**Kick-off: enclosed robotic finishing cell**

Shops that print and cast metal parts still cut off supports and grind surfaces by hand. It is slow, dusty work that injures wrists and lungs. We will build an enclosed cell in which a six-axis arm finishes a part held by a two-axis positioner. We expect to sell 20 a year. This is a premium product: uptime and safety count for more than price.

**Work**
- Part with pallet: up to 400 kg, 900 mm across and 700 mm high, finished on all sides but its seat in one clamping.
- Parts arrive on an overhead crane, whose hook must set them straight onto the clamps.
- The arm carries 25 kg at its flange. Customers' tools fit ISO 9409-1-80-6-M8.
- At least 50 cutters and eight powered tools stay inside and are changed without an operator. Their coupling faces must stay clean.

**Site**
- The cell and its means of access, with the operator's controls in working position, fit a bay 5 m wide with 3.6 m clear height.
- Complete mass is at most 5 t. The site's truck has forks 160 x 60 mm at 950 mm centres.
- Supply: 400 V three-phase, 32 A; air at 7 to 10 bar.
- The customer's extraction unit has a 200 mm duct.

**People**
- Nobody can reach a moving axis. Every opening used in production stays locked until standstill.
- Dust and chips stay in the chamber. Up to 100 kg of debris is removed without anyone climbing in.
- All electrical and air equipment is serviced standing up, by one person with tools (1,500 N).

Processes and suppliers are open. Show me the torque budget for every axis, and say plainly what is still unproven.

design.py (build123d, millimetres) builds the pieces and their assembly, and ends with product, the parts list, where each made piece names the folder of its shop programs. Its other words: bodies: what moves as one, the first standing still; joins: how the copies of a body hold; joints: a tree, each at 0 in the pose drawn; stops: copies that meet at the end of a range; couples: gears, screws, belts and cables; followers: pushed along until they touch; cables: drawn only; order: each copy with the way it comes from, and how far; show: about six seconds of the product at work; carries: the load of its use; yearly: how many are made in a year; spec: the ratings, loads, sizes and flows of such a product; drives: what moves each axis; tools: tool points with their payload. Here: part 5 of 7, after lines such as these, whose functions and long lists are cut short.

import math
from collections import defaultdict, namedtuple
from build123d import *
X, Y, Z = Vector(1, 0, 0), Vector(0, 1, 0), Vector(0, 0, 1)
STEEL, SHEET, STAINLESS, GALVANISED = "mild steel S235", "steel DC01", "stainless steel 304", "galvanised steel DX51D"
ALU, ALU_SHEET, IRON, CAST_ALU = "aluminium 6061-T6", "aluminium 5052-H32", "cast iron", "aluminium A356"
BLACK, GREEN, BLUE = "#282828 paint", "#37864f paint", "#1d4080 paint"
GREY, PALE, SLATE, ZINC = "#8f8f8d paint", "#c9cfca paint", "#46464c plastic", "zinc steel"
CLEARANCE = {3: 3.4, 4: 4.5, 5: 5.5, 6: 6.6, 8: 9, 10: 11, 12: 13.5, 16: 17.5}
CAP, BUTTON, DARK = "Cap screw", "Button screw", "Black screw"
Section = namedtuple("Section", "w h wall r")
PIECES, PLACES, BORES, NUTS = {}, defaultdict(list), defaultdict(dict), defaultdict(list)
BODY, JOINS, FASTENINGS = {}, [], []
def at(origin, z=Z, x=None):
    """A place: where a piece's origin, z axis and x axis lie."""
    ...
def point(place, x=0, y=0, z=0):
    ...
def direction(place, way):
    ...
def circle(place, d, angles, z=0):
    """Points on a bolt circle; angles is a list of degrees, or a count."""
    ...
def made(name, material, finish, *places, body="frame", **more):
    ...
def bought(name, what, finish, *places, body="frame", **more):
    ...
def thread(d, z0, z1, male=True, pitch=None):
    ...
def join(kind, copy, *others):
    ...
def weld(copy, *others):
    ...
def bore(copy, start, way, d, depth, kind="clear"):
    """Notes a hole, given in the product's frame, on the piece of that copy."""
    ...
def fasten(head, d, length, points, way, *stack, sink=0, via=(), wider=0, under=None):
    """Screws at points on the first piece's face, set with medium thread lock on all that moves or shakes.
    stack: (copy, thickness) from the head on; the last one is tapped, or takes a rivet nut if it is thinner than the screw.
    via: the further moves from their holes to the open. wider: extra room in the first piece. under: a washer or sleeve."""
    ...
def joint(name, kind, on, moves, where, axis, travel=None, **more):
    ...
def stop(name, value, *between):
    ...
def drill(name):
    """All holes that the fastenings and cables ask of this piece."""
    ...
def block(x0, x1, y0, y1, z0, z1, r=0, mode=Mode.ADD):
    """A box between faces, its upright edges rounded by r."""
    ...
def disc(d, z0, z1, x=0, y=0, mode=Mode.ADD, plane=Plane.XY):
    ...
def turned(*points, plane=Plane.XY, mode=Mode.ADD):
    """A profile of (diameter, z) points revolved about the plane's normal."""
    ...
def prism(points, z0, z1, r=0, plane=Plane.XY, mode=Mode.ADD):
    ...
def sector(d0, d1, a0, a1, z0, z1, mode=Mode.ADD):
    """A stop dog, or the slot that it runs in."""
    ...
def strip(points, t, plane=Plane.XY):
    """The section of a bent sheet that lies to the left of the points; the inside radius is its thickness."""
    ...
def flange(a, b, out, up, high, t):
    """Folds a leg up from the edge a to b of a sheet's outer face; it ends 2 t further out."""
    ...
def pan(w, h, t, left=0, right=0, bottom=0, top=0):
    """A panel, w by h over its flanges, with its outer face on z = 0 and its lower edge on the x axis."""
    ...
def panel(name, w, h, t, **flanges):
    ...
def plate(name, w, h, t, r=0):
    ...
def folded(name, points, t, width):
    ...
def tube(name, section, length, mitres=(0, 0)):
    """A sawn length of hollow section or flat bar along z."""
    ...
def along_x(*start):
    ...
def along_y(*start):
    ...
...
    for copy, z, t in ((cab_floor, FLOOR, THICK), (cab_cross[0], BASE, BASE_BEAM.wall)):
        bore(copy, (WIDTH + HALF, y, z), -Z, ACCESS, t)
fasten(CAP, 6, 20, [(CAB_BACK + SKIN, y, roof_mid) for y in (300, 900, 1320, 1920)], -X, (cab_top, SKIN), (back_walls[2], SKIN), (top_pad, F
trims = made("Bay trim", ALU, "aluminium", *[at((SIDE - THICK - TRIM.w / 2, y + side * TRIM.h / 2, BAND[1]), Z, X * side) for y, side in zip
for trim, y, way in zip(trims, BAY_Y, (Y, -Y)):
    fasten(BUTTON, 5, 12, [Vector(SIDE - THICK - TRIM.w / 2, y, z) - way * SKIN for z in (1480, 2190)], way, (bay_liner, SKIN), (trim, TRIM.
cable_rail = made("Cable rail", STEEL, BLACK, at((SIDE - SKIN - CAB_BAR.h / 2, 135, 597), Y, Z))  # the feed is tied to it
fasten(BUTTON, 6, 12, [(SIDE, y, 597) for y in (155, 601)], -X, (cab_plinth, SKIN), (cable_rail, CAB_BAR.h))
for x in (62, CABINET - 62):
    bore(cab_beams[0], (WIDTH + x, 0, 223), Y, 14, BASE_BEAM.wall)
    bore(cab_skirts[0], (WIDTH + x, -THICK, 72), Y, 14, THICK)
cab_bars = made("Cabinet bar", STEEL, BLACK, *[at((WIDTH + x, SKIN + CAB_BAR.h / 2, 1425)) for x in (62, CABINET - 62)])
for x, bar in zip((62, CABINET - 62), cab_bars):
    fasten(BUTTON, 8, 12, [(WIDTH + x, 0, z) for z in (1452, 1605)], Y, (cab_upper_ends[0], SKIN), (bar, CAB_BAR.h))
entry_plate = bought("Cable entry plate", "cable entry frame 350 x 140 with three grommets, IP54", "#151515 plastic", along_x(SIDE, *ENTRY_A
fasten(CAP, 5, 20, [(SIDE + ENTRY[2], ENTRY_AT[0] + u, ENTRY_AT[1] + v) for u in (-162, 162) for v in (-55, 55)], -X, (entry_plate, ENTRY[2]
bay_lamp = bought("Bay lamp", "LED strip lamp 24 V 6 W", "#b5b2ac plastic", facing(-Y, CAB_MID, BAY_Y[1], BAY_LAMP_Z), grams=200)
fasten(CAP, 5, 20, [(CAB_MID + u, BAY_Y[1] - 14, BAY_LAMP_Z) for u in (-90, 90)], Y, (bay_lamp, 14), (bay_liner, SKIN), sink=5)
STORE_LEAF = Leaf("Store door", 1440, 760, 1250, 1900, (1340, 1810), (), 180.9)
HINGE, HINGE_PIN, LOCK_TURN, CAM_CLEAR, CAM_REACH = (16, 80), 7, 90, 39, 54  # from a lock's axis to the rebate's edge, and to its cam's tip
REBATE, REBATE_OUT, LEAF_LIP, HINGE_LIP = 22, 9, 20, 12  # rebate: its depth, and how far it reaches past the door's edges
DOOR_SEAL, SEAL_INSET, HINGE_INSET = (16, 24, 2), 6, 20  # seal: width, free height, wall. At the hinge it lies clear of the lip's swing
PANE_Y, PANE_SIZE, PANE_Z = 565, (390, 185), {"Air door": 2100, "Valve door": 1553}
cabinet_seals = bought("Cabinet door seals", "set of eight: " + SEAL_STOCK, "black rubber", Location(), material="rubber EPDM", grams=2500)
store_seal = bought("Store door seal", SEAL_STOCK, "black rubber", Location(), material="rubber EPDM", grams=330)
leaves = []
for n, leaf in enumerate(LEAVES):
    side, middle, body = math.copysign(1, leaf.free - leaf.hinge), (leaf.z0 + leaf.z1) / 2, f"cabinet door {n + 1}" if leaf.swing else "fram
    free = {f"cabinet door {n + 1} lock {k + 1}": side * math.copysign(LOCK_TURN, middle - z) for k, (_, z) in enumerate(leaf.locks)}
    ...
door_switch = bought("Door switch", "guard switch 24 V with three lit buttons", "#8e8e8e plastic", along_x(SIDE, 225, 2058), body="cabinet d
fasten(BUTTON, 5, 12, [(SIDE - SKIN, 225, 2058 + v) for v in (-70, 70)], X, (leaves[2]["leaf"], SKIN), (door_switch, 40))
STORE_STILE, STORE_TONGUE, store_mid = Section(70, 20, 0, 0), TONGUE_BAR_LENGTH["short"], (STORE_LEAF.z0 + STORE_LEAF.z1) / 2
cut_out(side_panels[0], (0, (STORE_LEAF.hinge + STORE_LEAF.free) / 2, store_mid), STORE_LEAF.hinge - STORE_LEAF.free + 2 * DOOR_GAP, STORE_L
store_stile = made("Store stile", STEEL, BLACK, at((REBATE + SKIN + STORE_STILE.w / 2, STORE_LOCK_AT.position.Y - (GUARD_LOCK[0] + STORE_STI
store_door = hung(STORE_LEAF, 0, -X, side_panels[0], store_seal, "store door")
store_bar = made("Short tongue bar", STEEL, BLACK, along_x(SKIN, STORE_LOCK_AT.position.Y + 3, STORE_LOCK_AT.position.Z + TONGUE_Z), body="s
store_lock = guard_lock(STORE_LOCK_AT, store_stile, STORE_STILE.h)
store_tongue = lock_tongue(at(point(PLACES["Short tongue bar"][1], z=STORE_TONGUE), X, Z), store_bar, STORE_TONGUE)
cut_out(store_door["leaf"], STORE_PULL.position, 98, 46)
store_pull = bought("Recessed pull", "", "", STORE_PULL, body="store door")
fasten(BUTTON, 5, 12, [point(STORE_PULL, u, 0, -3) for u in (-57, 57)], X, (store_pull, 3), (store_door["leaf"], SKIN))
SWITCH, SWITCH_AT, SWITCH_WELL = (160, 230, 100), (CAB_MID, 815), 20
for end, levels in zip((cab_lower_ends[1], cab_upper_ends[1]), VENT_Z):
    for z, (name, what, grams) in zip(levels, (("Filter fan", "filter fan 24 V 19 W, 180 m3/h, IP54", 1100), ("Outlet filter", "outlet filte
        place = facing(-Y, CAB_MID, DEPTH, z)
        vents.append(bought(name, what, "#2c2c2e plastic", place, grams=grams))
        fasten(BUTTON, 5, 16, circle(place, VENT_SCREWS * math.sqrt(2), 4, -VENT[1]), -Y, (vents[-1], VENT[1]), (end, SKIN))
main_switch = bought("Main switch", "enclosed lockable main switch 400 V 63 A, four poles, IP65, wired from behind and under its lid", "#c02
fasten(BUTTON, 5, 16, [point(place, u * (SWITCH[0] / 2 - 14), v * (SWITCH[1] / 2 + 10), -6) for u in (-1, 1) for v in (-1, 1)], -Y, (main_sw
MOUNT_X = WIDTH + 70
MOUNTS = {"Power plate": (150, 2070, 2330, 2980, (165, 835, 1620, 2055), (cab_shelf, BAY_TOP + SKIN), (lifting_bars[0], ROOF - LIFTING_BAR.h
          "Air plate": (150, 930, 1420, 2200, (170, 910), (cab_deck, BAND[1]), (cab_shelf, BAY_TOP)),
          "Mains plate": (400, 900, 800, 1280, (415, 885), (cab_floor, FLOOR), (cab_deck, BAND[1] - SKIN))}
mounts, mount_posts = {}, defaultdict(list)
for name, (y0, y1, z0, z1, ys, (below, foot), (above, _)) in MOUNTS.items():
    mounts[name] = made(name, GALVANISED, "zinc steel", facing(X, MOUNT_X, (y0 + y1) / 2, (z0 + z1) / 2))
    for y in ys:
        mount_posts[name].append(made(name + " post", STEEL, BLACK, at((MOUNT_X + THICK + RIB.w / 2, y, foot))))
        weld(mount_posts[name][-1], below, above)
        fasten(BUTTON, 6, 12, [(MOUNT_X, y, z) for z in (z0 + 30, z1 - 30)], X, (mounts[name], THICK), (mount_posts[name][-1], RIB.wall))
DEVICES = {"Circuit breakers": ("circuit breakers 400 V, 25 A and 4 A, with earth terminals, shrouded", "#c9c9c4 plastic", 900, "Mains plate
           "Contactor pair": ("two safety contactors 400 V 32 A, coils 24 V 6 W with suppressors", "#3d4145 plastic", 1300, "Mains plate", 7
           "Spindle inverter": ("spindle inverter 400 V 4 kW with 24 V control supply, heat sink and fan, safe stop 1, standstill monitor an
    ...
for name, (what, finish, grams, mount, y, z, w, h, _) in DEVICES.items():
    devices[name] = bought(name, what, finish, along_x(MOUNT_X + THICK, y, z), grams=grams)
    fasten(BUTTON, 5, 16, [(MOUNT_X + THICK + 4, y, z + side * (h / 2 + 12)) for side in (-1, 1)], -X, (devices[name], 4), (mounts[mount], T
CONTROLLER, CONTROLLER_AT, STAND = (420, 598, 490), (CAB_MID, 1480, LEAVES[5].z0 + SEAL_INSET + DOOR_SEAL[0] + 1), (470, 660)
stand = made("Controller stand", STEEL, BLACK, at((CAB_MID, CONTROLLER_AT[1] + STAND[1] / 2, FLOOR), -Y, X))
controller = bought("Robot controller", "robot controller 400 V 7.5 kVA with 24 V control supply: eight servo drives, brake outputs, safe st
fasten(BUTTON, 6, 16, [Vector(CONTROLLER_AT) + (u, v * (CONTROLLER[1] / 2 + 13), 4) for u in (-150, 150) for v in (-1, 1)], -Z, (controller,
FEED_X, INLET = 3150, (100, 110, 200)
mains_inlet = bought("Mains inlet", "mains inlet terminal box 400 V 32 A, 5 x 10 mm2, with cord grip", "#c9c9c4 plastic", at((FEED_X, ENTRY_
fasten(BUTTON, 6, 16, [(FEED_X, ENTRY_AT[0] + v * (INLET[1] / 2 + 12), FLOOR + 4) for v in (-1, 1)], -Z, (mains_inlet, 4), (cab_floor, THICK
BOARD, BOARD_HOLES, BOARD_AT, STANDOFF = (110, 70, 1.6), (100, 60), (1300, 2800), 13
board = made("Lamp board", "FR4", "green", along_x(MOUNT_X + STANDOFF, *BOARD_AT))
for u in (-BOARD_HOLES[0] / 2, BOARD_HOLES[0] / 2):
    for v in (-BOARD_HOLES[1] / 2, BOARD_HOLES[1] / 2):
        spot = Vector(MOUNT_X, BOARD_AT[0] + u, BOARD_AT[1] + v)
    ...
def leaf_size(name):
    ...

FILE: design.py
def rebate(name):
    """Its hinge side lies toward +x. On the free side it reaches in as far as the cams let it."""
    (leaf, w, h), lap = leaf_size(name), SEAL_INSET + DOOR_SEAL[0]
    free_lap = abs(leaf.locks[0][0] - leaf.free) - CAM_CLEAR if leaf.locks else lap
    with BuildPart() as part:
        pan(w + 2 * REBATE_OUT, h + 2 * REBATE_OUT, SKIN, REBATE, REBATE, REBATE, REBATE)
        block(free_lap - w / 2, w / 2 - HINGE_INSET - DOOR_SEAL[0], REBATE_OUT + lap, REBATE_OUT + h - lap, 0, SKIN, 4, Mode.SUBTRACT)
    return part.part


def cabinet_door(name):
    _, w, h = leaf_size(name)
    with BuildPart() as part:
        pan(w, h, SKIN, left=HINGE_LIP, right=REBATE, bottom=LEAF_LIP, top=LEAF_LIP)
        for x, y, wide, high in CUTOUTS[name]:
            block(x - wide / 2, x + wide / 2, y - high / 2, y + high / 2, 0, SKIN, 4, Mode.SUBTRACT)
        drill(name)
    return part.part


def make_top_door_rebate():
    return rebate("Top door")


def make_air_door_rebate():
    return rebate("Air door")


def make_valve_door_rebate():
    return rebate("Valve door")


def make_controller_door_rebate():
    return rebate("Controller door")


def make_narrow_door_rebate():
    return rebate("Narrow door")


def make_store_door_rebate():
    return rebate("Store door")


def make_store_stile():
    return tube("Store stile", STORE_STILE, STORE_LEAF.z1 - STORE_LEAF.z0)


def make_store_door():
    return cabinet_door("Store door")


def make_top_door():
    return cabinet_door("Top door")


def make_air_door():
    return cabinet_door("Air door")


def make_valve_door():
    return cabinet_door("Valve door")


def make_controller_door():
    return cabinet_door("Controller door")


def make_narrow_door():
    return cabinet_door("Narrow door")


def make_door_pane():
    return plate("Door pane", PANE_SIZE[0] + 24, PANE_SIZE[1] + 24, THICK, 4)


def make_hinge_knuckle():
    d, length = HINGE
    with BuildPart() as part:
        disc(d - 1, -length / 4, length / 4)
        block(-d / 2, -d / 2 + 4, 2, 14, 1 - length / 4, length / 4 - 1)
        disc(HINGE_PIN, -length / 4, length / 4, mode=Mode.SUBTRACT)
    return part.part


def make_black_hinge_knuckle():
    return make_hinge_knuckle()


def make_hinge_pin():
    d, journal, length = HINGE_PIN, HINGE_PIN - 0.25, HINGE[1]
    with BuildPart() as part:
        turned((0, 1 - length), (d - 2, 1 - length), (journal, 2 - length), (journal, 2 - length / 2), (d, 2 - length / 2), (d, 0), (d + 4, 0), (d + 3, 1.5), (0, 1.5))
    return part.part


def lock_insert(play, mode=Mode.ADD):
    turned((0, -17), (10 + 2 * play, -17), (10 + 2 * play, -4 - play), (15 + 2 * play, -4 - play), (15 + 2 * play, 4), (0, 4), mode=mode)


def make_lock_housing():
    with BuildPart() as part:
        turned((0, -16), (24, -16), (24, -6), (29, -6), (29, -SKIN), (22, -SKIN), (22, 4), (0, 4))
        lock_insert(0.04, Mode.SUBTRACT)
        sector(15.6, 21.4, 0, 40 + LOCK_TURN, -16, -12.7, Mode.SUBTRACT)
    return part.part


def make_lock_cam():
    grip, half, ramp = -REBATE - SKIN, 11, 4.5
    with BuildPart() as part:
        lock_insert(0)
        disc(24, -20, -16.05)
        prism([(0, -20), (20, -20), (30, grip - 5), (CAM_REACH, grip - 5), (CAM_REACH, grip - 2), (CAM_REACH - 5, grip), (32, grip), (22, -16.05), (0, -16.05)], -half, half, plane=Plane.XZ)
        for side in (-1, 1):  # ramps that draw the door onto its seal
            prism([(side, grip), (half * side, grip - ramp), (half * side, grip)], 32, CAM_REACH, plane=Plane.YZ, mode=Mode.SUBTRACT)
        sector(16, 21, 0, 40, -16.05, -13)
    return part.part


def make_lock_bezel():
    with BuildPart() as part:
        turned((22, 0), (32, 0), (32, 2), (28, 4), (22, 4))
    return part.part


def make_black_lock_bezel():
    return make_lock_bezel()


def make_door_switch():
    with BuildPart() as part:
        block(-38, 38, -95, 95, 0, 62)
        fillet(part.edges().group_by(Axis.Z)[-1].filter_by(Axis.Y), 24)
        fillet([edge for face in part.faces().filter_by(Axis.Y) for edge in face.edges() if edge.center().Z > 1], 6)
        for y in (-40, 0, 40):
            block(-22, 22, y - 11, y + 11, 58, 65, 3)
        drill("Door switch")
    return part.part


def mounting_plate(name):
    y0, y1, z0, z1, *_ = MOUNTS[name]
    return plate(name, y1 - y0, z1 - z0, THICK, 3)


def plate_post(name):
    *_, (_, foot), (_, head) = MOUNTS[name]
    return tube(name + " post", RIB, head - foot)


def make_power_plate():
    y0, y1, z0, z1, *_ = MOUNTS["Power plate"]
    (y, z), (w, h) = CEILING_HOLE, TRANSITS["Ceiling transit"][2]
    with BuildPart() as part:
        add(mounting_plate("Power plate"))
        with BuildSketch() as notch:  # the ceiling's transit is reached through it
            with Locations((y - (y0 + y1) / 2, z - h / 2 - 20 - (z0 + z1) / 2)):
                RectangleRounded(w + 60, 2 * h, 10, align=(Align.CENTER, Align.MIN))
        extrude(notch.sketch, THICK, mode=Mode.SUBTRACT)
    return part.part


def make_air_plate():
    return mounting_plate("Air plate")


def make_mains_plate():
    return mounting_plate("Mains plate")


def make_power_plate_post():
    return plate_post("Power plate")


def make_air_plate_post():
    return plate_post("Air plate")


def make_mains_plate_post():
    return plate_post("Mains plate")


def make_controller_stand():
    half, high = STAND[0] / 2, CONTROLLER_AT[2] - FLOOR
    return folded("Controller stand", [(half, 0), (half, high), (-half, high), (-half, 0)], THICK, STAND[1])


def device(name):
    """A case on a back plate with two lugs, and a row of terminals along its lower edge."""
    w, h, deep = DEVICES[name][-3:]
    with BuildPart() as part:
        block(-20, 20, -h / 2 - 24, h / 2 + 24, 0, 4, 4)
        block(-w / 2, w / 2, -h / 2, h / 2, 0, deep, 4)
        block(8 - w / 2, w / 2 - 8, 6 - h / 2, 22 - h / 2, deep, deep + 10)
        drill(name)
    return part.part


def make_circuit_breakers():
    return device("Circuit breakers")


def make_contactor_pair():
    return device("Contactor pair")


def make_spindle_inverter():
    return device("Spindle inverter")


def make_power_supply():
    return device("Power supply")


def make_safety_controller():
    return device("Safety controller")


def make_computer():
    return device("Computer")


def make_air_service_unit():
    return device("Air service unit")


def make_valve_island():
    return device("Valve island")


def make_chuck_valve():
    return device("Chuck valve")


def make_mains_inlet():
    w, deep, high = INLET
    with BuildPart() as part:
        block(-w / 2, w / 2, -deep / 2, deep / 2, 0, high, 6)
        block(-20, 20, -deep / 2 - 22, deep / 2 + 22, 0, 4, 4)
        drill("Mains inlet")
    return part.part


def make_robot_controller():
    deep, w, h = CONTROLLER
    with BuildPart() as part:
        block(-deep / 2, deep / 2, -w / 2, w / 2, 0, h, 6)
        block(-deep / 2, deep / 2, -w / 2 - 24, w / 2 + 24, 0, 4, 6)
        for k in range(8):
            block(deep / 2 - 4, deep / 2, -240, 240, 240 + 26 * k, 252 + 26 * k, mode=Mode.SUBTRACT)
        drill("Robot controller")
    return part.part


def make_lamp_board():
    return plate("Lamp board", *BOARD, 2)


def make_standoff():
    return ring(4.2, 3, STANDOFF)


# ================================================================ operator's console on a jointed support arm

SUPPORT = "support arm system 75 x 90 with three limited swivels, 40 kg"
PROFILE, ELBOW_LEG, SWIVEL, SWIVEL_ARC, COUPLING, COUPLING_RANGE = (90, 76), 85, (175, 42), 105, (125, 60, 35), [-45, 45]
SWIVEL_STOPS = (0, 25)  # toward the doors; so clocked, the swivels keep the console off the doors and off the corner post
FIRST_AXIS, SPANS, HEADINGS, CONSOLE_TURN = Vector(165, -105, 0), (405, 435), (-38, -39), 5
WALL_PLATE, WALL_Z, BEAM_Z = (210, 170, 12), 1990, (2318, 2064)
CONSOLE, CONSOLE_TOP, TUB = (680, 880, 190), 1680, 150
SCREEN, SCREEN_Z, BUTTON_Z, BUTTON_PITCH = (620, 345), (270, 665), 61, 121
TRAY, TRAY_RIM, TRAY_SLOTS, PORT_AT = (630, 225, 95), 16, (40, 6, 160), (50, 75)  # slots: length, width, pitch

ways = [Vector(math.cos(math.radians(a)), math.sin(math.radians(a)), 0) for a in HEADINGS]
pivots = [FIRST_AXIS, FIRST_AXIS + ways[0] * SPANS[0], FIRST_AXIS + ways[0] * SPANS[0] + ways[1] * SPANS[1]]
swivel_z = (WALL_Z + ELBOW_LEG + SWIVEL[1], BEAM_Z[0] - ELBOW_LEG - SWIVEL[1])
STUB, DROP = BEAM_Z[0] - ELBOW_LEG - swivel_z[0] - SWIVEL[1], BEAM_Z[1] - ELBOW_LEG - CONSOLE_TOP - sum(COUPLING[1:])
support = []


def support_part(name, place, body, finish=PALE, grams=900):
    support.append(bought(name, SUPPORT, finish, place, body=body, grams=grams))
    return support[-1]


wall_plate = support_part("Support wall plate", facing(-Y, 125, 0, WALL_Z), "frame", grams=1100)
for place, body in ((at(pivots[0] + Z * WALL_Z, -Z, Y), "frame"), (at(pivots[0] + Z * BEAM_Z[0], Z, ways[0]), "console arm"), (at(pivots[1] + Z * BEAM_Z[0], Z, -ways[0]), "console arm"),
                    (at(pivots[1] + Z * BEAM_Z[1], -Z, ways[1]), "console forearm"), (at(pivots[2] + Z * BEAM_Z[1], Z, -ways[1]), "console forearm")):
    support_part("Support elbow", place, body)
    support_part("Tower seat" if len(support) == 10 else "Support elbow cover", place, body, SLATE, 60)
for name, place, body in (("Support stub", at(pivots[0] + Z * (swivel_z[0] + SWIVEL[1]), Z, ways[0]), "console arm"),
                          ("First support beam", at(pivots[0] + Z * BEAM_Z[0] + ways[0] * ELBOW_LEG, ways[0], -Z), "console arm"),
                          ("Second support beam", at(pivots[1] + Z * BEAM_Z[1] + ways[1] * ELBOW_LEG, ways[1], Z), "console forearm"),
                          ("Support drop tube", at(pivots[2] + Z * (CONSOLE_TOP + sum(COUPLING[1:])), Z, ways[1]), "console forearm")):
    support_part(name, place, body)
    support_part(name + " cover", place, body, SLATE, 30)
for name, on, place, last in (("console arm", "frame", at(pivots[0] + Z * swivel_z[0], Z, X), SWIVEL_STOPS[0]), ("console forearm", "console arm", at(pivots[1] + Z * swivel_z[1], Z, X), SWIVEL_STOPS[1])):
    lower, upper = (on, name) if on == "frame" else (name, on)
    travel = [last - SWIVEL_ARC, last]
    turned_by = Rot(0, 0, -last if on == "frame" else travel[0])
    pair = support_part("Swivel base", place, lower, grams=1400), support_part("Swivel head", place * turned_by, upper, grams=1400)
    joint(name, "hinge", on, name, place.position, Z, travel)
    for end in travel:
        stop(name, end, *pair)
CONSOLE_AT = Pos(*(pivots[2] + Z * CONSOLE_TOP)) * Rot(0, 0, CONSOLE_TURN)
pair = support_part("Coupling flange", CONSOLE_AT, "console", grams=700), support_part("Coupling head", CONSOLE_AT, "console forearm", grams=700)
joint("console", "hinge", "console forearm", "console", point(CONSOLE_AT, z=COUPLING[2]), Z, COUPLING_RANGE)
for end in COUPLING_RANGE:
    stop("console", end, *pair)
LEVER_AT = CONSOLE_AT * Rot(0, 0, -110) * at((COUPLING[0] / 2, 0, COUPLING[2] + 45), X, Y)  # tightens the coupling's brake
lever = bought("Clamp lever", "clamp lever M6 x 12", "#2b2b2d plastic", LEVER_AT, body="console forearm", grams=25, threads=[thread(6, 0, -12)])
bore(pair[1], LEVER_AT.position, direction(LEVER_AT, -Z), 6, 13, "blind")
FASTENINGS.append(({pair[1]}, {"put": [lever], "from": direction(LEVER_AT, Z), "travel": 20}))
# A stay between sill and waist beam takes the arm's moment, with the post
STAY_X, BACKING = 212, Section(50, 50, 0, 0)
console_stay = made("Console stay", STEEL, BLACK, at((STAY_X, SKIN + BACKING.h + BAR.h / 2, SILL + HALF)))
backing = made("Support backing", STEEL, BLACK, at((STAY_X, SKIN + BACKING.h / 2, WALL_Z - WALL_PLATE[1] / 2)))
weld(console_stay, backing, sill, front_waist)
fasten(CAP, 8, 25, [(LEFT, -WALL_PLATE[2], WALL_Z + v) for v in (-65, 65)], Y, (wall_plate, WALL_PLATE[2]), (console_post, POST.wall))
fasten(CAP, 8, 25, [(STAY_X, -WALL_PLATE[2], WALL_Z + v) for v in (-65, 65)], Y, (wall_plate, WALL_PLATE[2]), (bay_panel, SKIN), (backing, BACKING.h))
grommet(bay_panel, Vector(FIRST_AXIS.X, 0, WALL_Z), Y, 36)

TOWER, TOWER_BACK, TOWER_Z = "signal tower 70 mm, 24 V, three LED tiers of 1 W", 22, BEAM_Z[1] + PROFILE[0] / 2 + 1
TOWER_AT = at(pivots[2] - ways[1] * TOWER_BACK + Z * TOWER_Z)
bore("Tower seat-1", TOWER_AT.position, -Z, 16, 22, "tap")
tower = [bought("Tower base", TOWER, "#2b2b2d plastic", TOWER_AT, body="console forearm", grams=120, threads=[thread(16, 0, -16)])]
for k, (name, colour) in enumerate((("Green tier", "#24805a"), ("Amber tier", "#e8a818"), ("Red tier", "#7c1c1c"))):
    tower.append(bought(name, TOWER, colour + " plastic", TOWER_AT * Pos(0, 0, 110 + 60 * k), body="console forearm", grams=70))
tower.append(bought("Tower cap", TOWER, "#2b2b2d plastic", TOWER_AT * Pos(0, 0, 290), body="console forearm", grams=15))

FACE = CONSOLE_AT * facing(Y, 0, -CONSOLE[2] / 2, -CONSOLE[1])  # on the middle of the case's lower front edge; x runs to the left
inward, leftward = direction(FACE, Z), direction(FACE, X)
console_case = made("Console case", SHEET, BLACK, FACE, body="console")
console_back = made("Console back", SHEET, BLACK, FACE * at((0, SKIN + 0.5, CONSOLE[2]), -Z, -X), body="console")

console_plate = made("Console top plate", STEEL, BLACK, CONSOLE_AT * Pos(0, -20, -SKIN - POST_PLATE), body="console")
weld(console_case, console_plate)
fasten(CAP, 6, 20, circle(CONSOLE_AT, 100, 4, -SKIN - POST_PLATE), Z, (console_plate, POST_PLATE), (console_case, SKIN), (pair[0], 10), via=[-Z * 20, inward * 200])
bore(console_case, CONSOLE_AT.position, -Z, 50, SKIN)
bore(console_plate, point(CONSOLE_AT, z=-SKIN), -Z, 50, POST_PLATE)
for side in (-1, 1):
    fasten(BUTTON, 5, 12, [point(FACE, side * CONSOLE[0] / 2, v, TUB - 12) for v in (40, CONSOLE[1] / 2, CONSOLE[1] - 40)], -leftward * side, (console_case, SKIN), (console_back, SKIN))
screens, buttons, button_nuts = [], [], []
for v in SCREEN_Z:
    screens.append(bought("Screen", "27 inch touch panel 24 V 30 W", "#111412 plastic", FACE * Pos(0, v, SKIN), body="console", grams=5200))
    studs([point(FACE, u, v + w) for u in (-260, 260) for w in (-SCREEN[1] / 2 - 12, SCREEN[1] / 2 + 12)], inward, console_case, (screens[-1], 4))
for k in range(-2, 3):
    place = FACE * Pos(k * BUTTON_PITCH, BUTTON_Z, 0)
    buttons.append(bought("Push button", "push button 22 mm, 24 V 1 A", "#0b0b0b plastic", place, body="console", grams=30, threads=[thread(22, 0, 12)]))
    button_nuts.append(button_nut(place * Pos(0, 0, SKIN), "console"))
    bore(console_case, place.position, inward, 22.5, SKIN)
tray = made("Keyboard tray", ALU_SHEET, BLACK, FACE * at((-TRAY[0] / 2, 0, 0), X, -Z), body="console")
fasten(BUTTON, 5, 12, [point(FACE, u, -THICK, 16) for u in (-290, -97, 97, 290)], Z, (tray, THICK), (console_case, SKIN))
side_grip = bought("Console grip", "bow handle 200 mm, M6", "#3a3a3a plastic", FACE * at((-CONSOLE[0] / 2, 205, 75), -X, Y), body="console", grams=120)
fasten(BUTTON, 6, 12, [point(FACE, SKIN - CONSOLE[0] / 2, 205 + v, 75) for v in (-100, 100)], -leftward, (console_case, SKIN), (side_grip, 30), via=[inward * 200])
port = bought("Service port", "USB service port with flap, IP65", "#c8c8c8 plastic", FACE * at((-CONSOLE[0] / 2, *PORT_AT), -X, Y), body="console", grams=40)
fasten(BUTTON, 5, 12, [point(FACE, SKIN - CONSOLE[0] / 2, PORT_AT[0] + v, PORT_AT[1]) for v in (-22, 22)], -leftward, (console_case, SKIN), (port, 16), via=[inward * 200])
bore(console_case, point(FACE, -CONSOLE[0] / 2, *PORT_AT), leftward, 20, SKIN)


def make_support_wall_plate():
    w, h, t = WALL_PLATE
    with BuildPart() as part:
        block(-w / 2, w / 2, -h / 2, h / 2, 0, t, 18)
        block(-5, 85, -42, 42, t, -FIRST_AXIS.Y - ELBOW_LEG, 12)
        disc(44, 0, 30, FIRST_AXIS.X - 125, mode=Mode.SUBTRACT)
        drill("Support wall plate")
    return part.part


def elbow_body(inset, half, mode=Mode.ADD):
    """Two legs, along x and down, about a round outer bend."""
    h = PROFILE[0] / 2 - inset
    with BuildSketch(Plane.XZ) as side:
        Polygon((-h, -ELBOW_LEG), (h, -ELBOW_LEG), (h, -h), (ELBOW_LEG, -h), (ELBOW_LEG, h), (-h, h), align=None)
        fillet(side.vertices().sort_by_distance((-h, h, 0))[0], 85 - inset)
        fillet(side.vertices().sort_by_distance((h, -h, 0))[0], 18 + inset)
    extrude(side.sketch, half, both=True, mode=mode)


def elbow_shell(cover):
    with BuildPart() as part:
        elbow_body(0, PROFILE[1] / 2 + 3)
        fillet(part.edges().filter_by(lambda e: abs(abs(e.center().Y) - PROFILE[1] / 2 - 3) < 0.01 and e.center().X < ELBOW_LEG - 0.01 and e.center().Z > 0.01 - ELBOW_LEG), 16)
        elbow_body(12, PROFILE[1] / 2 - 12, Mode.SUBTRACT)
        prism([(-60, -72), (-18, -72), (-18, -30), (30, 18), (72, 18), (72, 60), (-60, 60)], -60, 60, plane=Plane.XZ, mode=Mode.INTERSECT if cover else Mode.SUBTRACT)
    return part.part


def make_support_elbow():
    return elbow_shell(False)


def make_support_elbow_cover():
    return elbow_shell(True)


def make_tower_seat():
    with BuildPart() as part:
        add(elbow_shell(True))
        disc(36, PROFILE[0] / 2 - 10, PROFILE[0] / 2 + 1, TOWER_BACK)
        drill("Tower seat")
    return part.part


def support_beam(length, cover=False):
    """The arm's section: a hollow beam with a cable duct in its +x face, and that duct's cover."""
    h, w = PROFILE[0] / 2, PROFILE[1] / 2
    with BuildPart() as part:
        if not cover:
            prism([(h, w - 14), (h - 14, w), (14 - h, w), (-h, w - 14), (-h, 14 - w), (14 - h, -w), (h - 14, -w), (h, 14 - w)], 0, length)
            block(10 - h, h - 10, 10 - w, w - 10, 0, length, 8, Mode.SUBTRACT)
        block(h - 4, h, -17, 17, 0, length, mode=Mode.ADD if cover else Mode.SUBTRACT)
    return part.part


def make_support_stub():
    return support_beam(STUB)


def make_support_stub_cover():
    return support_beam(STUB, True)


def make_first_support_beam():
    return support_beam(SPANS[0] - 2 * ELBOW_LEG)


def make_first_support_beam_cover():
    return support_beam(SPANS[0] - 2 * ELBOW_LEG, True)


def make_second_support_beam():
    return support_beam(SPANS[1] - 2 * ELBOW_LEG)


def make_second_support_beam_cover():
    return support_beam(SPANS[1] - 2 * ELBOW_LEG, True)


def make_support_drop_tube():
    return support_beam(DROP)


def make_support_drop_tube_cover():
    return support_beam(DROP, True)


def swivel_spigot(z, play, mode=Mode.ADD):
    turned((0, z), (70 + 2 * play, z), (70 + 2 * play, z + 20 - play), (80 + 2 * play, z + 20 - play), (80 + 2 * play, z + 28 + play), (0, z + 28 + play), mode=mode)


def make_swivel_base():
    d, h = SWIVEL
    with BuildPart() as part:
        turned((0, -h), (d - 40, -h), (d - 6, 8 - h), (d, 14 - h), (d, -3), (d - 6, 0), (0, 0))
        swivel_spigot(0, 0)
        sector(110, 140, 0, 30, 0, 10)
        disc(48, -h, h, mode=Mode.SUBTRACT)
    return part.part


def make_swivel_head():
    d, h = SWIVEL
    with BuildPart() as part:
        turned((0, 0), (d - 6, 0), (d, 3), (d, h - 14), (d - 6, h - 8), (d - 40, h), (0, h))
        swivel_spigot(0, 0.04, Mode.SUBTRACT)
        sector(109, 141, 0, 30 + SWIVEL_ARC, 0, 10.5, Mode.SUBTRACT)
        disc(48, 0, h, mode=Mode.SUBTRACT)
    return part.part


def make_coupling_flange():
    with BuildPart() as part:
        block(-50, 50, -50, 50, 0, 10, 14)
        disc(84, 10, COUPLING[2])
        swivel_spigot(COUPLING[2], 0)
        sector(76, 84, 0, 30, COUPLING[2], COUPLING[2] + 8)
        disc(48, 0, 80, mode=Mode.SUBTRACT)
        drill("Coupling flange")
    return part.part


def make_coupling_head():
    d, h, z = COUPLING
    with BuildPart() as part:
        turned((0, z), (d - 6, z), (d, z + 3), (d, z + h - 8), (d - 14, z + h), (0, z + h))
        swivel_spigot(z, 0.04, Mode.SUBTRACT)
        sector(75, 85, COUPLING_RANGE[0], 30 + COUPLING_RANGE[1], z, z + 8.5, Mode.SUBTRACT)
        disc(48, 0, z + h, mode=Mode.SUBTRACT)
        drill("Coupling head")
    return part.part


def make_support_backing():
    return tube("Support backing", BACKING, WALL_PLATE[1])


def make_console_stay():
    return tube("Console stay", BAR, WAIST - SILL - POST.w)


def make_tower_base():
    with BuildPart() as part:
        turned((0, -16), (16, -16), (16, 0), (34, 0), (34, 20), (24, 28), (24, 70), (60, 84), (68, 90), (68, 110), (0, 110))
    return part.part


def tier(high):
    with BuildPart() as part:
        disc(70, 0, high)
        chamfer(part.edges().filter_by(GeomType.CIRCLE), 1.5)
    return part.part


def make_green_tier():
    return tier(60)


def make_amber_tier():
    return tier(60)


def make_red_tier():
    return tier(60)


def make_tower_cap():
    return tier(12)


def make_console_case():
    with BuildPart() as part:
        pan(*CONSOLE[:2], SKIN, TUB, TUB, TUB, TUB)
        for v in SCREEN_Z:
            block(-SCREEN[0] / 2, SCREEN[0] / 2, v - SCREEN[1] / 2, v + SCREEN[1] / 2, 0, SKIN, 3, Mode.SUBTRACT)
        drill("Console case")
    return part.part


def make_console_back():
    deep = CONSOLE[2] - TUB + 24
    return panel("Console back", CONSOLE[0] - 2 * SKIN, CONSOLE[1] - 2 * SKIN - 1, SKIN, left=deep, right=deep, bottom=deep, top=CONSOLE[2] - TUB + 4)


def make_console_top_plate():
    return plate("Console top plate", 400, 136, POST_PLATE, 5)


def make_screen():
    w, h = SCREEN[0] / 2, SCREEN[1] / 2
    with BuildPart() as part:
        block(1 - w, w - 1, 1 - h, h - 1, -SKIN, 0, 3)
        block(-w - 7, w + 7, -h - 21, h + 21, 0, 4, 4)
        block(10 - w, w - 10, 10 - h, h - 10, 4, 45, 10)
        drill("Screen")
    return part.part


def make_push_button():
    with BuildPart() as part:
        turned((0, -4), (20, -4), (20, -3), (26, -3), (28, 0), (22, 0), (22, 12), (19, 12), (19, 40), (0, 40))
    return part.part


def make_button_nut():
    return ring(29, 22, 5)


def make_keyboard_tray():
    (w, out, drop), (length, wide, pitch) = TRAY, TRAY_SLOTS
    down = Vector(out, -drop).normalized()
    up = Z.cross(down)
    with BuildPart() as part:
        extrude(strip([(out + TRAY_RIM * drop / out, TRAY_RIM - drop), (out, -drop), (0, 0), (5 - TUB, 0)], THICK, Plane.XY.offset(2 * THICK)), w - 4 * THICK, dir=Z)
        for z, side in ((2 * THICK, -Z), (w - 2 * THICK, Z)):
            flange(down * 20 - up * THICK + Z * z, Vector(out, -drop, z) - down * 6 - up * THICK, side, up, TRAY_RIM + THICK, THICK)
        with BuildSketch(Plane(down * 22 + Z * w / 2, x_dir=Z, z_dir=up)) as slots:
            with GridLocations(pitch, 0, 4, 1):
                SlotOverall(length, wide)
        extrude(slots.sketch, -THICK, mode=Mode.SUBTRACT)
        drill("Keyboard tray")
    return part.part


def make_console_grip():
    with BuildPart() as part:
        prism([(-110, 0), (-90, 0), (-90, 14), (-62, 36), (62, 36), (90, 14), (90, 0), (110, 0), (110, 22), (70, 50), (-70, 50), (-110, 22)], -9, 9, plane=Plane.XZ)
        drill("Console grip")
    return part.part


def make_clamp_lever():
    with BuildPart() as part:
        turned((0, -12), (6, -12), (6, 0), (14, 0), (14, 20), (0, 22))
        block(-5, 5, -45, 0, 12, 20, 4)
    return part.part


def make_service_port():
    with BuildPart() as part:
        block(-34, 34, -28, 28, 0, 16, 6)
        block(-14, 14, -12, 12, 13, 16, 2, Mode.SUBTRACT)
        drill("Service port")
    return part.part


# ================================================================ access platform: welded 50 mm tube, aluminium treads

STAIR_X, STAIR_Y, GOING, RISE, NOSE_DROP, UPSTAND = (3310, 4260), -5, 273, 170, 88, 92
DECK_Y, DECK, HANDRAIL, KNEE_RAIL, LOW_RAIL = (STAIR_Y + 3 * GOING, 2225), 4 * RISE, 1800, 1285, 1300
SOLE, SOLE_Z, STRINGER_Z, SHOE = Section(100, 10, 0, 0), 4, 40, (60, 72, 110)  # shoe: sole, upright, length
SHOE_Y = STAIR_Y + 10
LEG_Z, MID_LEG_Y, SHELF_POST_Y, SHELF_Z = SOLE_Z + SOLE.h, 1450, 1915, (1180, 1465, 1765)
LUG, LUG_PITCH = (30, 5, 1.5), 55
B, WELD_NUT, STOUT_BAR = BAR.w, (19, 12), Section(50, 50, 6, 9)  # the bars that treads and deck are screwed to
left_x, right_x, first_y, last_y = STAIR_X[0] + B / 2, STAIR_X[1] - B / 2, DECK_Y[0] + B / 2, DECK_Y[1] - B / 2
STAIR_W, under_deck = STAIR_X[1] - STAIR_X[0], DECK - THICK
SLOPE_FROM, SLOPE_TO = Vector(right_x, STAIR_Y + B / 2 + 15, LOW_RAIL), Vector(right_x, DECK_Y[0] - 10, HANDRAIL)
SLOPE = math.degrees(math.atan2(SLOPE_TO.Z - SLOPE_FROM.Z, SLOPE_TO.Y - SLOPE_FROM.Y))


def platform(name, *places):
    return made(name, STEEL, BLACK, *places)


def holes_down(*start):
    """A deck bar that takes no screws: its holes lie underneath, and vent it in welding."""
    return at(start, X, -Y)


short_leg = platform("Short leg", at((left_x, first_y, LEG_Z)))
tall_legs = platform("Tall leg", *[at((x, y, LEG_Z)) for x, y in ((right_x, first_y), (right_x, last_y), (left_x, last_y))])
mid_legs = platform("Middle leg", *[at((x, MID_LEG_Y, LEG_Z)) for x in (left_x, right_x)])
foot_bars = platform("Deck bar", *[holes_down(STAIR_X[0] + B, y, LEG_Z + B / 2) for y in (first_y, MID_LEG_Y, last_y)])
deck_sides = platform("Deck side", *[along_y(x, DECK_Y[0] + B, under_deck - B / 2) for x in (left_x, right_x)])
deck_bars = platform("Deck bar", *[along_x(STAIR_X[0] + B, y, under_deck - B / 2) for y in (first_y, MID_LEG_Y, last_y)])
deck_joists = platform("Deck bar", *[holes_down(STAIR_X[0] + B, y, under_deck - B / 2) for y in (1145, 1700, 1950)])
shelf_posts = platform("Shelf post", *[at((x, SHELF_POST_Y, under_deck)) for x in (left_x, right_x)])
handrail = platform("Handrail", at(SLOPE_TO, Y, Z))
slope_rail = platform("Sloping rail", at(SLOPE_FROM, (SLOPE_TO - SLOPE_FROM).normalized(), X.cross(SLOPE_TO - SLOPE_FROM).normalized()))
newel = platform("Newel post", at((right_x, SLOPE_FROM.Y, RISE - THICK), Z, -Y))
short_rail = platform("Short rail", along_y(left_x, SHELF_POST_Y - B / 2, HANDRAIL))
rear_rail = platform("Deck bar", holes_down(STAIR_X[0] + B, last_y, HANDRAIL))
knee_rail = platform("Knee rail", along_y(right_x, DECK_Y[0] + B, KNEE_RAIL))
stringers = platform("Left stringer", along_x(STAIR_X[0] - THICK, 0, 0)), platform("Right stringer", along_x(STAIR_X[1], 0, 0))
step_bars = platform("Step bar", *[along_x(STAIR_X[0], STAIR_Y + k * GOING + THICK + B / 2, (k + 1) * RISE - THICK - B / 2) for k in range(3)])
step_joists = platform("Step bar", *[along_x(STAIR_X[0], STAIR_Y + k * GOING + 190, (k + 1) * RISE - THICK - B / 2) for k in range(3)])
shelves = made("Platform shelf", SHEET, BLACK, *[at((sum(STAIR_X) / 2, DECK_Y[1] - 8, z), -Z, X) for z in SHELF_Z])
front_legs = [short_leg, tall_legs[0]]
for k in range(2):
    weld(stringers[k], front_legs[k], *step_bars, *step_joists)
    weld(deck_sides[k], front_legs[k], tall_legs[2 - k], mid_legs[k], deck_bars[1], shelf_posts[k], *deck_joists)
    for legs, n in ((front_legs, 0), (tall_legs[:0:-1], 2)):
        weld(legs[k], foot_bars[n], deck_bars[n])
    weld(mid_legs[k], foot_bars[1])
    for shelf in shelves:
        weld(shelf, shelf_posts[k], tall_legs[2 - k])
weld(handrail, *tall_legs[:2], shelf_posts[1], slope_rail, rear_rail)
weld(short_rail, shelf_posts[0], tall_legs[2], rear_rail)
weld(newel, slope_rail, stringers[1], step_bars[0])
weld(knee_rail, tall_legs[0], shelf_posts[1])
tube_plugs = bought("Tube plug", "ribbed plug for 50 x 50 x 3 tube", "#202020 plastic", at((right_x, DECK_Y[1], HANDRAIL), Y), at((left_x, DECK_Y[1], HANDRAIL), Y), at((left_x, SHELF_POST_Y - B / 2, HANDRAIL), -Y), grams=15)
for plug, rail in zip(tube_plugs, (handrail, short_rail, short_rail)):
    join("press", plug, rail)
soles = platform("Sole plate", *[along_x(STAIR_X[0], y - B / 2, SOLE_Z + SOLE.h / 2) for y in (first_y, MID_LEG_Y, last_y)])
shoes = platform("Stair shoe", at((STAIR_X[0], SHOE_Y + SHOE[2] / 2, SOLE_Z), -Y, X), at((STAIR_X[1], SHOE_Y - SHOE[2] / 2, SOLE_Z), Y, -X))
jacks, weld_nuts, jack_nuts = [], [], []
for sole, bar in zip(soles, foot_bars):
    weld(sole, bar)
for shoe, side in zip(shoes, stringers):
    weld(shoe, side)
for copy, x, y, t in ([(sole, x, y - B, SOLE.h) for sole, y in zip(soles, (first_y, MID_LEG_Y, last_y)) for x in (STAIR_X[0] + 70, STAIR_X[1] - 70)]
                      + [(shoe, x, SHOE_Y, POST_PLATE) for shoe, x in zip(shoes, (STAIR_X[0] + 34, STAIR_X[1] - 34))]):
    jacks.append(bought("Levelling screw", "hexagon levelling screw M12 x 60 with dog point", ZINC, at((x, y, 0)), grams=65, threads=[thread(12, 2, 60)]))
    weld_nuts.append(bought("Weld nut", "hexagon weld nut M12, unplated", BLACK, at((x, y, SOLE_Z + t)), material=STEEL, grams=16, threads=[thread(12, 0, WELD_NUT[1], False)]))
    jack_nuts.append(bought("Levelling nut", "ISO4035 M12", ZINC, at((x, y, SOLE_Z + t + WELD_NUT[1]))))
    bore(copy, (x, y, SOLE_Z + t), -Z, CLEARANCE[12], t)
    weld(weld_nuts[-1], copy)
treads = [made("Tread" if k else "First tread", ALU_SHEET, "aluminium", along_x(STAIR_X[0], STAIR_Y + k * GOING, (k + 1) * RISE)) for k in range(3)]
for k, (tread, bar) in enumerate(zip(treads, step_bars)):
    fasten(BUTTON, 6, 12, [(sum(STAIR_X) / 2 + u, STAIR_Y + k * GOING, (k + 1) * RISE - 22) for u in (-385, 0, 385)], Y, (tread, THICK), (bar, STOUT_BAR.wall))
deck_plate = made("Deck plate", ALU_SHEET, "aluminium", at((STAIR_X[1], DECK_Y[0], under_deck), Z, Y))
for y, bar in zip((first_y, MID_LEG_Y, last_y), deck_bars):
    fasten(BUTTON, 6, 12, [(sum(STAIR_X) / 2 + u, y, DECK) for u in (-385, 385)], -Z, (deck_plate, THICK), (bar, STOUT_BAR.wall))

# Plugs in spare holes: bright ones in the platform's posts, black ones in the cabinet and the lock post's cap.
PLUG = (12, 20, 3)  # hole, head, its height

def plugs(name, finish, host, spots, way, t, after):
    for spot in map(Vector, spots):
        copy = bought(name, f"dome plug for a hole of {PLUG[0]}", finish, at(spot, -way), body=BODY[host], grams=1)
        bore(host, spot, way, PLUG[0], t)
        join("press", copy, host)
        FASTENINGS.append(({host, after}, {"put": [copy], "from": -way, "travel": 15}))


for host, y, levels in ((newel, SLOPE_FROM.Y, (1245,)), (tall_legs[0], first_y, (1223,)), (shelf_posts[1], SHELF_POST_Y, (1219, 1746))):
    plugs("Dome plug", "chrome", host, [(right_x, y - B / 2, z) for z in levels], Y, BAR.wall, deck_plate)
plugs("Dome plug", "chrome", tall_legs[2], [(left_x, last_y - B / 2, DECK + 25)], Y, BAR.wall, deck_plate)
for host, y in ((mid_legs[1], MID_LEG_Y), (tall_legs[1], last_y)):
    for z in (270, 480):
        bore(host, (right_x, y - B / 2, z), Y, PLUG[0], BAR.wall)
plugs("Black plug", "black plastic", cab_top, [(CAB_MID, y, ROOF + SKIN) for y in (820, DEPTH - 820)], -Z, SKIN, cab_feet[0])
plugs("Black plug", "black plastic", post_caps[1], [(RIGHT - 7, FRONT + 15, ROOF)], -Z, THICK, feet[0])
for leaf, z in ((leaves[2], 1876), (leaves[3], 1692)):
    plugs("Black plug", "black plastic", leaf["leaf"], [(SIDE, y, z) for y in (820, 904)], -X, SKIN, cab_feet[0])


def make_dome_plug():
    hole, head, high = PLUG
    with BuildPart() as part:
        turned((0, -7), (hole - 1, -7), (hole, -6), (hole, 0), (head, 0), (head - 2, high / 2), (head / 2, high), (0, high))
    return part.part


def make_black_plug():
    return make_dome_plug()


def make_short_leg():
    return tube("Short leg", BAR, under_deck - LEG_Z)


def make_tall_leg():
    return tube("Tall leg", BAR, HANDRAIL - B / 2 - LEG_Z)


def make_middle_leg():
    return tube("Middle leg", BAR, under_deck - B - LEG_Z)


def make_deck_side():
    return tube("Deck side", BAR, DECK_Y[1] - DECK_Y[0] - 2 * B)


def make_deck_bar():
    return tube("Deck bar", STOUT_BAR, STAIR_W - 2 * B)


def make_weld_nut():
    return nut(12, *WELD_NUT)


def make_levelling_nut():
    return nut(12, 18, 6)


def make_shelf_post():
    return tube("Shelf post", BAR, HANDRAIL - B / 2 - under_deck)


MITRED = {"Handrail": (DECK_Y[1] - SLOPE_TO.Y, (-SLOPE / 2, 0)), "Sloping rail": ((SLOPE_TO - SLOPE_FROM).length, (SLOPE / 2 - 45, SLOPE / 2)), "Newel post": (LOW_RAIL - RISE + THICK, (0, 45 - SLOPE / 2))}


def make_handrail():
    return tube("Handrail", BAR, *MITRED["Handrail"])


def make_sloping_rail():
    return tube("Sloping rail", BAR, *MITRED["Sloping rail"])


def make_newel_post():
    return tube("Newel post", BAR, *MITRED["Newel post"])


def make_short_rail():
    return tube("Short rail", BAR, DECK_Y[1] - SHELF_POST_Y + B / 2)


def make_knee_rail():
    return tube("Knee rail", BAR, SHELF_POST_Y - DECK_Y[0] - 1.5 * B)


def make_step_bar():
    return tube("Step bar", STOUT_BAR, STAIR_W)


def stringer(name, gusset):
    steps = [(STAIR_Y + (k + n) * GOING + B * (k + n == 3), (k + 1) * RISE) for k in range(3) for n in (0, 1)]
    if gusset:
        steps[:1] = [(STAIR_Y, RISE + 70), (STAIR_Y + 70, RISE + 70), (STAIR_Y + 70, RISE)]
    with BuildPart() as part:
        prism([(STAIR_Y, STRINGER_Z), *steps, (DECK_Y[0] + B, STRINGER_Z)][::-1], 0, THICK, 3)
    return part.part


def make_left_stringer():
    return stringer("Left stringer", False)


def make_right_stringer():
    return stringer("Right stringer", True)


def make_platform_shelf():
    return panel("Platform shelf", STAIR_W - 2 * B, DECK_Y[1] - SHELF_POST_Y + 9, SKIN, bottom=SHELF_LIP, top=SHELF_LIP)


def make_tube_plug():
    with BuildPart() as part:
        block(-B / 2, B / 2, -B / 2, B / 2, 0, 4, BAR.r)
        block(BAR.wall - B / 2, B / 2 - BAR.wall, BAR.wall - B / 2, B / 2 - BAR.wall, -14, 0, BAR.r - BAR.wall)
    return part.part


def make_sole_plate():
    return tube("Sole plate", SOLE, STAIR_W)


def make_stair_shoe():
    return folded("Stair shoe", [(0, SHOE[1]), (0, 0), (SHOE[0], 0)], POST_PLATE, SHOE[2])


def make_levelling_screw():
    with BuildPart() as part:
        turned((0, 0), (9, 0), (12, 2), (12, 60), (0, 60))
        hexagon(18, 60, 67.5)
    return part.part


def lug_spots(plane, columns, rows):
    """A field of lugs about the plane's origin, each turned square to its neighbours."""
    return [plane.location * Location(((i - (columns - 1) / 2) * LUG_PITCH, (j - (rows - 1) / 2) * LUG_PITCH, 0), (0, 0, 45 if (i + j) % 2 else -45)) for i in range(columns) for j in range(rows)]


def embossed(sheet, spots):
    """Each lug is pressed up from behind, so its underside is the same shape a thickness lower."""
    length, w, h = LUG
    rim, *skin = Solid.make_wedge(length + 2 * h, h, w + 2 * h, h, h, length + h, w + h, Plane((-length / 2 - h, w / 2 + h, 0), X, -Y)).faces().sort_by(Axis.Z)
    spots = spots + [spot * Pos(0, 0, -THICK) for spot in spots]
    faces = [face.moved(spot) for spot in spots for face in skin]
    for face in sheet.faces():
        rims = [rim.outer_wire().moved(spot) for spot in spots if face.area > 2e4 and face.is_planar and Plane(face).contains(spot.position, 1e-4)]
        faces.append(Face(face.outer_wire(), face.inner_wires() + rims) if rims else face)
    return Solid(Shell(faces))


NEWEL_NOTCH = (12, B + 18, STAIR_W - B - 3, STAIR_W)


def tread_lugs():
    middle = (STAIR_W - LUG_PITCH) / 2
    return (lug_spots(Plane((GOING / 2 + 4, 0, middle), x_dir=Z, z_dir=Y), 16, 4) + lug_spots(Plane((0, -52, middle), x_dir=Z, z_dir=-X), 16, 1)
            + lug_spots(Plane((GOING - THICK, 50, middle), x_dir=Z, z_dir=-X), 16, 1))


def tread(name):
    """A tread before its lugs are pressed; the first is notched round the newel post."""
    with BuildPart() as part:
        extrude(strip([(GOING - THICK, UPSTAND), (GOING - THICK, 0), (0, 0), (0, -NOSE_DROP)], THICK), STAIR_W, dir=Z)
        if name == "First tread":
            block(*NEWEL_NOTCH[:2], -THICK, 0, *NEWEL_NOTCH[2:], mode=Mode.SUBTRACT)
        drill(name)
    return part.part


def make_tread():
    return embossed(tread("Tread"), tread_lugs())


def make_first_tread():
    return embossed(tread("First tread"), tread_lugs())


DECK_LENGTH = DECK_Y[1] - DECK_Y[0]
DECK_NOTCHES = [(0, B + 3, 0, B + 3), *[(SHELF_POST_Y - DECK_Y[0] - B / 2 - 3, DECK_LENGTH, *side) for side in ((0, B + 3), (STAIR_W - B - 10, STAIR_W))]]


def deck_lugs():
    return [spot for spot in lug_spots(Plane((DECK_LENGTH / 2, STAIR_W / 2, THICK)), 25, 15) if all((spot.position - Vector(hole.at)).length > 32 for hole in BORES["Deck plate"].values())]


def deck():
    with BuildPart() as part:
        block(0, DECK_LENGTH, 0, STAIR_W, 0, THICK)
        for notch in DECK_NOTCHES:
            block(*notch, 0, THICK, mode=Mode.SUBTRACT)
        drill("Deck plate")
    return part.part


def make_deck_plate():
    return embossed(deck(), deck_lugs())


# Rails
#   400 V 3 ph 32 A   entry plate > Mains inlet > Main switch > Circuit breakers (25 A) > Contactor pair > power stages of Robot controller (16 A) and Spindle inverter (7 A)
#   400 V 3 ph 2 A    Circuit breakers (4 A) > Power supply, ahead of the contactors
#   24 V 40 A         Power supply > Robot controller's processor, encoders and brakes (11 A), Spindle inverter's control (1 A), Safety controller with locks and valves (6 A),
#                     Computer (5 A) with the screens (2.5 A) and the tool's line (2.5 A), Lamp board (4 A), Filter fans (1.6 A)
#   earth             Mains inlet > Earth lug, and a stud each on carcass, frame and the six doors that shut in mains; column and arm by their motor cables
#   air 7 to 10 bar   entry plate > Air service unit > Chuck valve, and through the dump valve > Valve island
# Loads: driver or input, and cable
#   tilt, J2          servo drives of 25 A peak and brake outputs in the Robot controller; one cable each, 4 x 2.5 + brake pair + encoder pair, 14 thick
#   table, J1, J3     servo drives of 18 A peak and brake outputs; 4 x 1.5 + brake pair + encoder pair, 12 thick
#   J4, J5, J6        servo drives of 8 A peak and brake outputs; 4 x 0.75 + brake pair + encoder pair, 10 thick, to the Bulkhead sockets; from there the motors' own leads
#   Spindle           Spindle inverter, 6 A; 4 x 1.5 + encoder pair, 12 thick, through the changer's electric module
#   Force sensor      Computer, EtherCAT and 24 V; the Computer streams its corrections to the Robot controller
#   Measuring head    Computer, Ethernet and 24 V, through the changer's electric module; this line also brings back the changer's and the drawbar's switches
#   stop button, four Guard locks, Door switch, Pallet sensors, Tool setters, console buttons    two-channel inputs of the Safety controller
#   end switches of Shutter cylinder and Lid actuator    inputs of the Safety controller; the arm's zones over rack and docks open only with them
#   a stop            the dump valve opens, and arm, positioner and spindle brake under power (stop category 1); at standstill, or after 3 s at the latest, torque goes off
#                     and the brakes close. The stop button then drops both contactors as well. Processors and encoders stay alive on 24 V
#   a door's request  the same stop, with the contactors left in; the Guard locks let go only when the axes and the spindle report standstill
#   chucks            Chuck valve, by two buttons of the console, only at standstill with the table level; it works with the doors open, and without it they lock
#   lamps and tower   four MOSFET channels on the Lamp board, switched by the Safety controller
#   shutter and dock lid (two hoses each), Air knife, changer, drawbar, air tools, seating air    Valve island

CABLES = []
POWER, SIGNAL, MAINS, EARTH, HOSE = "#d9701a rubber", "#707478 rubber", "black rubber", "#9fb81e rubber", "#2a6fb8 plastic"


def on(body, *points, place=Location()):
    return [(body, point(place, *p)) for p in points]


def cable(d, finish, corners):
    """A cable along straight runs, each corner rounded to more than three diameters. A corner on no body is a free loop."""
    ways = [(b[1] - a[1]).normalized() for a, b in zip(corners, corners[1:])]
    through = [[*corners[0], ways[0]]]
    for k, ((body, corner), u, v) in enumerate(zip(corners[1:], ways, ways[1:]), 1):
        setback = 3.2 * d * math.tan(math.radians(u.get_angle(v)) / 2)
        if body is not None:
            through += [[body, corner - u * setback, u], [body, corner + v * setback, v]] if setback > 1 else [[body, corner, v]]
    CABLES.append({"d": d, "finish": finish, "through": [*through, [*corners[-1], ways[-1]]]})


def strand(trunk, r, angle):
    """A line beside the trunk, as one cable of a bundle runs."""
    ways = [(b[1] - a[1]).normalized() for a, b in zip(trunk, trunk[1:])]
    offset, line = circle(at((0, 0, 0), ways[0], Plane((0, 0, 0), z_dir=ways[0]).x_dir), 2 * r, [angle])[0], []
    for (body, corner), u, v in zip(trunk, ways[:1] + ways, ways + ways[-1:]):
        offset -= u * (offset.dot(u + v) / u.dot(u + v))
        line.append((body, corner + offset))
        offset -= v * offset.dot(v)
    return line


def plug(body, mouth, lead):
    """The last straight run into a socket."""
    return on(body, (0, 0, lead), (0, 0, 0), place=mouth)


def terminal(name, u, lane, level):
    """Out of a device's terminal row to its lane in front of the plate, and on to a level."""
    *_, y, z, _, h, deep = DEVICES[name]
    return on("frame", (MOUNT_X + THICK + deep + 10, y + u, z - h / 2 + 14), (lane, y + u, z - h / 2 + 14), (lane, y + u, level))


def link(d, finish, source, u, load, v, lane, level):
    cable(d, finish, terminal(source, u, lane, level) + terminal(load, v, lane, level)[::-1])


def controller_socket(k):
    return on("frame", *[(CAB_MID - 160 + 40 * k, y, 960 - 25 * k) for y in (CONTROLLER_AT[1] + CONTROLLER[1] / 2, CABLE_WAY[0])])


def riser_holes(x, y, d, *sheets):
    for sheet in sheets:
        grommet(sheet, Vector(x, y, BAND[1] if sheet == cab_deck else BAY_TOP + SKIN), -Z, d, after=cab_feet, via=[Z * 20, -X * 600])


# ---------------------------------------------------------------- in the cabinet
RISER_AT, MAINS_RISER_AT, AIR_Y, HOSES_AT, GUARD_AT, SHELF_LEVEL = (FEED_X, 900), (3040, 800), 215, (3000, 560), (3050, 70), 2400
CONTROLLER_TOP, FEED_Z = CONTROLLER_AT[2] + CONTROLLER[2], 620
riser_holes(*RISER_AT, 70, cab_shelf, cab_deck)
riser_holes(*MAINS_RISER_AT, 36, cab_shelf, cab_deck)
riser_holes(FEED_X, AIR_Y, 36, cab_deck)
riser_holes(*HOSES_AT, 70, cab_deck)
riser_holes(*GUARD_AT, 36, cab_shelf)
grommet(cab_lower_ends[1], Vector(SWITCH_AT[0], DEPTH, SWITCH_AT[1]), -Y, 70, after=cab_feet)
RISER = on("frame", (*RISER_AT, SHELF_LEVEL), (*RISER_AT, 1270), (RISER_AT[0], CABLE_WAY[0], 1270))
HOSE_RISER = on("frame", (*HOSES_AT, 1440), (*HOSES_AT, 1310), (HOSES_AT[0], CABLE_WAY[0], 1310))


def from_above(name, u, angle):
    riser = strand(RISER, 24, angle)
    return terminal(name, u, riser[0][1].X, SHELF_LEVEL) + riser


def from_valve(u, angle, r=20, valve="Valve island"):
    riser = strand(HOSE_RISER, r, angle)
    return terminal(valve, u, riser[0][1].X, riser[0][1].Z) + riser


def from_mains(name, u, angle):
    """From the mains plate up to the top room."""
    x, y, _ = circle(at((*MAINS_RISER_AT, 0)), 16, [angle])[0]
    return terminal(name, u, x, 930 - angle / 6) + on("frame", (x, y, 930 - angle / 6), (x, y, 2340 + angle / 6))


def up_to(d, finish, source, u, load, v, angle):
    head = from_mains(source, u, angle)
    cable(d, finish, head + terminal(load, v, head[-1][1].X, head[-1][1].Z)[::-1])


cable(18, MAINS, on("frame", (SIDE + ENTRY[2], *ENTRY_AT), (FEED_X + INLET[0] / 2, *ENTRY_AT)))
cable(18, MAINS, on("frame", (FEED_X, ENTRY_AT[0], FLOOR + INLET[2]), (FEED_X, ENTRY_AT[0], FEED_Z), (SIDE - 40, 450, FEED_Z), (SIDE - 40, 2040, FEED_Z), (SWITCH_AT[0] + 12, 2040, FEED_Z),
                    (SWITCH_AT[0] + 12, 2040, SWITCH_AT[1]), (SWITCH_AT[0] + 12, DEPTH + SWITCH_WELL, SWITCH_AT[1])))
cable(18, MAINS, on("frame", (SWITCH_AT[0] - 12, DEPTH + SWITCH_WELL, SWITCH_AT[1]), (SWITCH_AT[0] - 12, 2000, SWITCH_AT[1]), (SWITCH_AT[0] - 12, 2000, FEED_Z + 30), (SIDE - 40, 2000, FEED_Z + 30), (SIDE - 40, 700, FEED_Z + 30))
      + terminal("Circuit breakers", 35, 3060, FEED_Z + 30)[::-1])
cable(25, HOSE, on("frame", (SIDE + ENTRY[2], AIR_Y, ENTRY_AT[1]), (FEED_X, AIR_Y, ENTRY_AT[1]), (FEED_X, AIR_Y, 1750)) + terminal("Air service unit", -130, FEED_X, 1750)[::-1])
cable(16, HOSE, terminal("Air service unit", 120, 3060, 1750)[:2] + terminal("Valve island", 120, 3060, 1750)[1::-1])
cable(6, HOSE, terminal("Air service unit", 60, 3030, 1720) + terminal("Chuck valve", -15, 3030, 1720)[::-1])
link(14, MAINS, "Circuit breakers", 5, "Contactor pair", -35, 3010, 900)
cable(14, MAINS, terminal("Contactor pair", 15, 3070, CONTROLLER_TOP + 70) + on("frame", (3070, 1300, CONTROLLER_TOP + 70), (3070, 1300, CONTROLLER_TOP)))
up_to(10, MAINS, "Contactor pair", -10, "Spindle inverter", -45, 0)
up_to(8, MAINS, "Circuit breakers", -20, "Power supply", -45, 100)
up_to(5, SIGNAL, "Contactor pair", 38, "Safety controller", -110, 180)
link(5, SIGNAL, "Power supply", -28, "Spindle inverter", 25, 3050, 2450)
link(5, SIGNAL, "Safety controller", -95, "Spindle inverter", 45, 3020, 2440)
link(7, SIGNAL, "Power supply", 0, "Safety controller", -80, 2965, 2420)
link(7, SIGNAL, "Power supply", 15, "Computer", -100, 2990, 2370)
link(6, SIGNAL, "Safety controller", 110, "Computer", -80, 2950, 2440)
for d, finish, name, u, angle in ((7, SIGNAL, "Power supply", 52, 0), (7, SIGNAL, "Safety controller", -65, 45), (6, SIGNAL, "Computer", -60, 90)):
    head = from_above(name, u, angle)[:-1]
    corner = head[-1][1]
    cable(d, finish, head + on("frame", (corner.X, corner.Y + 400, corner.Z), (corner.X, corner.Y + 400, CONTROLLER_TOP)))
for name, u, v, level, angle in (("Valve island", -50, 100, 1680, 135), ("Air service unit", -35, 150, 1850, 160), ("Chuck valve", -58, 0, 1650, 20)):
    head = from_above("Safety controller", u, angle)[:-2]
    corner = head[-1][1]
    cable(5, SIGNAL, head + on("frame", (corner.X, corner.Y, level)) + terminal(name, v, corner.X, level)[::-1])
EARTH_AT = Vector(MOUNT_X + THICK, 200, 2420)
earth_lug = bought("Earth lug", "earth terminal 16 mm2 with M6 screw hole", "brass", at(EARTH_AT, X), grams=25)
fasten(CAP, 6, 20, [EARTH_AT + X * 4], -X, (earth_lug, 4), (mounts["Power plate"], THICK))
head = from_mains("Circuit breakers", -42, 270)
cable(6, EARTH, head + on("frame", (head[-1][1].X, EARTH_AT.Y + 20, head[-1][1].Z), (2880, EARTH_AT.Y + 20, EARTH_AT.Z - 5), EARTH_AT + (18, 20, -5)))


def earth_stud(host, start, way):
    """Gives the last straight run of a wire to it."""
    stud = bought("Earth stud", "weld-on earth stud M6 with ring lug and lock nut", "steel", at(start, way), body=BODY[host], material=STEEL, grams=10)
    weld(stud, host)
    FASTENINGS.append(({host}, {"put": [stud], "from": way, "travel": 25}))
    return plug(BODY[host], at(Vector(start) + way * STUD_HEIGHT, way), 30)


def make_earth_stud():
    with BuildPart() as part:
        turned((0, 0), (18, 0), (18, 5), (6, 5), (6, STUD_HEIGHT), (0, STUD_HEIGHT))
        hexagon(10, 5, 11)
    return part.part


STUD_HEIGHT = 16
